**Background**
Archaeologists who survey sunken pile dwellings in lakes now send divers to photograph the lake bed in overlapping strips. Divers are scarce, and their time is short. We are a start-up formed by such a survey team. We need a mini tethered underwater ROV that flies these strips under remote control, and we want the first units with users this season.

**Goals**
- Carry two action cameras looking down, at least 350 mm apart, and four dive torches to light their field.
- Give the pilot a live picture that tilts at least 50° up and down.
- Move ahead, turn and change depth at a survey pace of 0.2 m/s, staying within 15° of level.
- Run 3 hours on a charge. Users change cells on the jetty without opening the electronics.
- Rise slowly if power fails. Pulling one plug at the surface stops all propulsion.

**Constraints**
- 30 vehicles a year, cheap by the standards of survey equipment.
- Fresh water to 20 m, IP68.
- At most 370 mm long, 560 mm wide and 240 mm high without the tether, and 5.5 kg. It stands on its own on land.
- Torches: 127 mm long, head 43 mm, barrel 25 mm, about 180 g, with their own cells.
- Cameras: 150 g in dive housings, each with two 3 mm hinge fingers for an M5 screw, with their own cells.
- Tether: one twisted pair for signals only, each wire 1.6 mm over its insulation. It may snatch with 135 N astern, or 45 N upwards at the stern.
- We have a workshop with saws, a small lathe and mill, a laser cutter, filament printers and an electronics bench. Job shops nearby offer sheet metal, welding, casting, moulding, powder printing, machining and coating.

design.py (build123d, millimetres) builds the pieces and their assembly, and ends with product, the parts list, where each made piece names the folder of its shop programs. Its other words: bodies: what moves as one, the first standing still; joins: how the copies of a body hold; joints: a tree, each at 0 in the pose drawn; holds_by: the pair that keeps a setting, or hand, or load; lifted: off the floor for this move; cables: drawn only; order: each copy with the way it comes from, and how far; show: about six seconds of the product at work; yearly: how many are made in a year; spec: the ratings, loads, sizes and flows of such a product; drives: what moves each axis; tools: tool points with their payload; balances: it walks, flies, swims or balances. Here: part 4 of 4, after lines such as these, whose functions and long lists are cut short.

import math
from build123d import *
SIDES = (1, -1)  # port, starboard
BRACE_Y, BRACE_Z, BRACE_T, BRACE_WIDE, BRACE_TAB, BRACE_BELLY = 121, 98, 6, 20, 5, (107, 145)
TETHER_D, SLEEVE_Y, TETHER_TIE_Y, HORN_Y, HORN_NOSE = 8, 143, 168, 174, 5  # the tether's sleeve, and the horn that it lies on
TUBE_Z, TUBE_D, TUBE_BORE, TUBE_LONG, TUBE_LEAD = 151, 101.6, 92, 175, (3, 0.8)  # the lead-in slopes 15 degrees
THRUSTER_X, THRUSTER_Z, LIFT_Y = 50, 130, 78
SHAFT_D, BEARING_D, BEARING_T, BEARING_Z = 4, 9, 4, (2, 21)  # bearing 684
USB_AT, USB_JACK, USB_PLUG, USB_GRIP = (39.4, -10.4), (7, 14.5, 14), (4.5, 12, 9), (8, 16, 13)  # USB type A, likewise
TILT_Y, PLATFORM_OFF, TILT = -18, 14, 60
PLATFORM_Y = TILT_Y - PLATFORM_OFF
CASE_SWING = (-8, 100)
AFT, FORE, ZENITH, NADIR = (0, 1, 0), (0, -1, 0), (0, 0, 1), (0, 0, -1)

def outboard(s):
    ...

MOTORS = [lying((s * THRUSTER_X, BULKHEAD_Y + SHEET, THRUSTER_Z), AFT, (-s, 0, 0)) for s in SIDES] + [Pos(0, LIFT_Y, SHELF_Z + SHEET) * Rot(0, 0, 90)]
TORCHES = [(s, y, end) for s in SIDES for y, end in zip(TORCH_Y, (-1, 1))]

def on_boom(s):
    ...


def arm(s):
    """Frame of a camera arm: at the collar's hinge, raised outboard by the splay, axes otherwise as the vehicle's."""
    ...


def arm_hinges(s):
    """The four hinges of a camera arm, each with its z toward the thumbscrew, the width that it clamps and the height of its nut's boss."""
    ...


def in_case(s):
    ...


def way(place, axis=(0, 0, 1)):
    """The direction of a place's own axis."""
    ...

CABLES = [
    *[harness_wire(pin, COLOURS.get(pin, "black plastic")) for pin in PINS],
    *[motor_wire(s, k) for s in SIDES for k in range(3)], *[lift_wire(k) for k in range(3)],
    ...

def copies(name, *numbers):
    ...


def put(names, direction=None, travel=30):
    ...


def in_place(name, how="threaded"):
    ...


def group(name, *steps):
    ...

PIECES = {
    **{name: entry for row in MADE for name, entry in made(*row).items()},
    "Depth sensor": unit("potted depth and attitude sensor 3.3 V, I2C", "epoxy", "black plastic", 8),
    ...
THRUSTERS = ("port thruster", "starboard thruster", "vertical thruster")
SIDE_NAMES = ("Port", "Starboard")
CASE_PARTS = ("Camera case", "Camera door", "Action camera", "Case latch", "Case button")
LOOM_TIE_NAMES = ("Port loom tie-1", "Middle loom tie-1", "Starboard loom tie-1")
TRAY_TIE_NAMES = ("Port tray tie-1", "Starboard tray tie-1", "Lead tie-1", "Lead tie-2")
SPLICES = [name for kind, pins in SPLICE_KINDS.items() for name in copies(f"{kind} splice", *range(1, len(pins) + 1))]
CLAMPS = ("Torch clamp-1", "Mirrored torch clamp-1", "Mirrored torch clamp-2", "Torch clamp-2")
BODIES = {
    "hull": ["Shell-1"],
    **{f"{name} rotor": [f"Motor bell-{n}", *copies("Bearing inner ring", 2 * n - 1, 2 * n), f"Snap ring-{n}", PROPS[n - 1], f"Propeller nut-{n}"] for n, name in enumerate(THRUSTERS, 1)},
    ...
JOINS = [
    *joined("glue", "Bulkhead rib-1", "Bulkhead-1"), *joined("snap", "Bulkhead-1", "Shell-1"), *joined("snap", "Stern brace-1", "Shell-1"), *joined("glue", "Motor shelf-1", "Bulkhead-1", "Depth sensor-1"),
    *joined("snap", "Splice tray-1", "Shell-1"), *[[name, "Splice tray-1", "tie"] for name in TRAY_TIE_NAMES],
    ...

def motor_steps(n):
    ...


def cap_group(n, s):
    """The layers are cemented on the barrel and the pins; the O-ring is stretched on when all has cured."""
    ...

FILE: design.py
def pack_steps(n, s):
    return [group(f"pack {n}", put(f"Battery tube-{n}"),
                  group(f"pack end {n}", put(f"Battery plug-{n}"), put(f"Contact strut-{n}", FORE), put(f"Contact disc-{n}", FORE), put(f"Spring contact-{n}", FORE),
                        put(f"Battery end-{n}", AFT), put(f"Vent barrel-{n + 2}", AFT), in_place(f"Battery potting-{n}", "poured")),
                  put(f"@pack end {n}", AFT, 80), *[put(f"Cell-{k}", FORE, 230) for k in range(3 * n, 3 * n - 3, -1)],
                  group(f"lid {n}", put(f"Lid flange-{n}"), put(f"Lid grip-{n}", FORE), put(f"Lid groove disc-{n}", AFT), put(f"Fuse disc-{n}", AFT), put(f"Fuse holder-{n}", AFT),
                        put(f"Button contact-{n}", AFT), put(f"Pack fuse-{n}", ZENITH), in_place(f"Lid O-ring-{n}", "opened")),
                  put(f"@lid {n}", FORE, 26), put(f"Vent plunger-{n + 2}", AFT, 20)),
            {"put": [f"@pack {n}"], "path": [[-s * 3.2, 0, 0], [0, -320, 0]]}, *[in_place(name) for name in copies("Battery strap", 2 * n - 1, 2 * n)]]


def torch_steps(k):
    s, _, end = TORCHES[k - 1]
    halves = range(4 * k - 3, 4 * k + 1)
    return [put(copies("Half block", *halves[1::2]), outboard(-s), 20), put(copies("Half block", *halves[::2]), outboard(s), 20),
            group(f"clamp {k}", put(CLAMPS[k - 1]), put(f"Clamp insert-{k}", (0, end, 0), 12)), put(f"@clamp {k}", outboard(s), 20),
            put(copies("Block screw", *halves), outboard(s), 45), put(copies("Block nut", *halves), outboard(-s), 10),
            group(f"torch {k}", put([f"Torch body-{k}", f"Torch window-{k}", f"Torch reflector-{k}"]), *[in_place(name, "opened") for name in copies("Torch ring", 2 * k - 1, 2 * k)]),
            put(f"@torch {k}", NADIR, 70), put(f"Torch screw-{k}", (0, end, 0), 15), put(f"Torch cell-{k}", ZENITH, 70), put(f"Torch tail-{k}", ZENITH, 30)]


def outrigger_steps(n, s):
    a, b = 2 * n - 1, 2 * n
    return [group(f"outrigger {n}", put(f"Boom-{n}"), put(f"Boom collar-{n}", FORE, 160), put(f"Carrier-{a}", FORE, 110), put(f"Carrier-{b}", AFT, 120),
                  put(copies("Collar screw", a, b), way(on_boom(s), NADIR), 22), put(copies("Collar nut", a, b), way(on_boom(s)), 12), *camera_steps(n, s), *torch_steps(a), *torch_steps(b)),
            put(f"@outrigger {n}", outboard(s), 60), put(copies("Rod washer", 4 + n, 6 + n), outboard(s), 15), put(copies("Rod lock nut", 4 + n, 6 + n), outboard(s), 15)]


def camera_steps(n, s):
    parts = [(put(f"Link-{2 * n - 1}", way(arm(s), outboard(s)), 25), f"Short thumbscrew-{3 * n - 2}"), (put(f"Link-{2 * n}", FORE, 25), f"Short thumbscrew-{3 * n - 1}"),
             (put(f"Camera bracket-{n}", FORE, 25), f"Short thumbscrew-{3 * n}"), (put([f"{part}-{n}" for part in CASE_PARTS], way(arm(s), (0, 0.6, -0.8)), 40), f"Long thumbscrew-{n}")]
    return [step for k, ((part, screw), (hinge, *_)) in enumerate(zip(parts, arm_hinges(s)))
            for step in (part, put(f"Dome nut-{4 * n - 3 + k}", way(hinge, NADIR), 10), put(screw, way(hinge), 23))]


def float_steps(n, s):
    return [group(f"float {n}", put(f"Float pipe-{n}"), put(f"Float dome-{2 * n - 1}", FORE, 20), put(f"Float dome-{2 * n}", AFT, 20)), put(f"@float {n}", ZENITH, 140),
            in_place(f"Front float tie-{n}", "tied"), in_place(f"Rear float tie-{n}", "tied")]


FOUR, PORT, STARBOARD = (1, 2, 3, 4), outboard(1), outboard(-1)
ORDER = [
    put("Shell-1"), put(copies("Trim float", 1, 2, 3, 4), NADIR),
    group("frame", put("Bulkhead-1"), put("Bulkhead rib-1", AFT, 15),
          *motor_steps(1), *motor_steps(2), group("lift", put("Motor shelf-1"), *motor_steps(3)), put("@lift", ZENITH, 50),
          put(copies("Cradle", 1, 2), FORE, 15), put("Depth sensor-1", FORE, 15)),
    group("anchor", put("Stern brace-1"), put("Tether bollard-1", ZENITH), put(copies("Bollard washer", 1, 2), NADIR), put(copies("Bollard screw", 1, 2), NADIR), put(copies("Bollard nut", 1, 2), ZENITH)),
    put("@frame", NADIR, 170), put("@anchor", NADIR, 90), put("Splice tray-1", NADIR, 20),  # the shell's sides spring apart for the tabs
    group("housing", put("Main tube-1"),
          group("chassis", put("Spine-1"), put(["Servo bracket-1", "Pivot bracket-1"], FORE), put("Chassis disc-1", PORT), put("Chassis disc-2", STARBOARD),  # all else on the chassis is screwed or taped on
                put(["Lead clip-1", "Desiccant-1"], FORE),
                group("boards", put("Controller-1"), put([*copies("Speed controller", 1, 2, 3), *copies("Computer header", 1, 2), "Harness socket-1"], AFT),
                      put(copies("Computer spacer", *FOUR), AFT), put("Computer-1", AFT), put(copies("Modem spacer", *FOUR), AFT), put("Modem-1", AFT),
                      put(copies("Stack screw", *FOUR), AFT, 35), put(copies("Stack nut", *FOUR), FORE), put("Ethernet plug-1", STARBOARD, 16)),
                put(copies("Board screw", *FOUR), FORE), put(copies("Board spacer", *FOUR), AFT), put("@boards", AFT, 40), put(copies("Board nut", *FOUR), AFT),
                {"put": ["Servo-1", "Servo horn-1"], "path": [[-17, 0, 0], [0, -40, 0]]}, {"put": copies("Servo nut", 1, 2), "path": [[-14, 0, 0], [0, -60, 0]]}, put(copies("Servo screw", 1, 2), PORT, 25),
                group("head", put("Platform-1"), put(["Drive arm-1", "Pivot arm-1"], AFT), put("Webcam-1", AFT), put(copies("Webcam screw", 1, 2), FORE), put("Light board-1", FORE),
                      put(copies("Light screw", 1, 2), FORE), put(copies("Light nut", 1, 2), AFT), put(copies("Laser", 1, 2), AFT), put("Lead clip-2", AFT)),
                put("@head", FORE), put(copies("Horn screw", 1, 2), STARBOARD, 12), put("Pivot nut-1", ZENITH, 20), put("Pivot screw-1", STARBOARD, 40), put("Pivot lock nut-1", PORT, 10),
                {"put": ["USB plug-1"], "path": [[USB_PLUG[2] + 0.2, 0, 0], [0, 30, 0]]},
                group("plug", put("Harness plug-1"), in_place("Plug potting-1", "poured")), put("@plug", AFT), put(copies("Jackscrew", 1, 2), AFT, 15)),  # the port cap hangs on the harness meanwhile
          put("@chassis", PORT, 180), cap_group(1, 1), put("@cap 1", PORT, 25), cap_group(2, -1), put("@cap 2", STARBOARD, 25), put("Vent plunger-1", PORT, 20), put("Vent plunger-2", STARBOARD, 20)),
    put("@housing", FORE, 200), in_place("Tube strap-1"), in_place("Hull tie-1"),
    *[put(copies(name, *range(n, 9, 2)), outboard(-s), 15) for n, s in enumerate(SIDES, 1) for name in ("Rubber washer", "Rod bush")],
    put(copies("Inner nut", *range(1, 9)), NADIR, 20), put([*copies("Short rod", 1, 2), *copies("Long rod", 1, 2)], PORT, 270),
    *[put(copies(name, n, n + 2), outboard(s), 60) for n, s in enumerate(SIDES, 1) for name in ("Shell washer", "Outer nut")],
    *[put(copies(name, n, n + 2), outboard(s), 15) for n, s in enumerate(SIDES, 1) for name in ("Rod washer", "Rod lock nut")],
    *[step for n, s in enumerate(SIDES, 1) for steps in (pack_steps, outrigger_steps, float_steps) for step in steps(n, s)],
    put(SPLICES, NADIR), *[in_place(name, "tied") for name in (*LOOM_TIE_NAMES, *TRAY_TIE_NAMES, "Tether tie-1")],
    put("Sinker-1", NADIR, 20), in_place("Sinker tie-1", "tied"),
]

product = {
    "name": "Tethered survey ROV",
    "yearly": 30,
    "balances": True,  # it swims, and is passively stable in the water, with no balance control; on land it stands on its torch heads
    "pieces": PIECES,
    "bodies": BODIES,
    "joins": JOINS,
    "joints": [
        *[{"name": name, "type": "hinge", "on": "hull", "moves": f"{name} rotor", "at": list((m * Pos(0, 0, BEARING_Z[1])).position), "axis": way(m)} for name, m in zip(THRUSTERS, MOTORS)],
        {"name": "camera tilt", "type": "hinge", "on": "hull", "moves": "platform", "at": [0, TILT_Y, TUBE_Z], "axis": [1, 0, 0], "range": [-TILT, TILT]},
        *[{"name": f"{side.lower()} camera hinge", "type": "hinge", "on": "hull", "moves": f"{side.lower()} camera", "at": list(in_case(s).position), "axis": way(arm(s), STARBOARD),
           "range": list(CASE_SWING), "holds_by": [f"Camera bracket-{n}", f"Camera case-{n}"], "lifted": True} for n, (s, side) in enumerate(zip(SIDES, SIDE_NAMES), 1)],
    ],
    "drives": [
        *[{"joint": name, "by": [f"Motor base-{n}", f"Motor bell-{n}"], "rated": 0.07, "peak": 0.1, "speed": 40200, "brake": False} for n, name in enumerate(THRUSTERS, 1)],
        {"joint": "camera tilt", "by": ["Servo-1", "Servo horn-1"], "rated": 0.1, "peak": 0.25, "speed": 600, "brake": False},
    ],
    "tools": [{"on": "Webcam-1", "at": [0, PLATFORM_Y - 10, TUBE_Z], "payload_kg": 0}],
    "cables": CABLES,
    "order": ORDER,
    "show": [
        {"light": True, "move": {"vertical thruster": -1440, "camera tilt": 30}, "seconds": 1.5, "steady": True},
        {"move": {"port thruster": 1800, "starboard thruster": -1800, "vertical thruster": -2160, "camera tilt": TILT}, "seconds": 2, "steady": True},
        {"move": {"port thruster": 2880, "starboard thruster": -720, "camera tilt": -TILT}, "seconds": 1.5, "steady": True},
        {"move": {"port thruster": 3600, "starboard thruster": -1440, "vertical thruster": -720, "camera tilt": 0}, "seconds": 1.5, "steady": True},
    ],
    # As drawn it displaces 4.7 litres and floats level with some 25 g to spare; the trim floats and the sinker are sized in the water.
    # Pitch is passive, with 0.74 N m to right it at most. The tether pulls at the forward thrusters' height, so that straining on it makes no couple.
    # A propeller gives about 17 N at 5,100 rpm and 7.3 A, or 14 N when all three run. The cells hold 63 Wh, which is 3 hours at 21 W.
    "spec": {"grams": 4300, "volts": 9.6, "ip": 68, "run_hours": 3,
             "loads": [{"on": "Tether bollard-1", "newtons": 135, "way": list(AFT), "at": [0, BRACE_Y, THRUSTER_Z]},  # briefly: snatched out by its tether at 3 g
                       {"on": "Tether bollard-1", "newtons": 45, "way": list(ZENITH), "at": [0, TETHER_TIE_Y, THRUSTER_Z - TETHER_D / 2]},  # briefly: its stern is jerked up, and it swings to hang by the tether
                       *[{"on": f"Motor base-{n}", "newtons": 17, "way": way(m, NADIR), "at": list(m.position)} for n, m in enumerate(MOTORS, 1)]]},
}
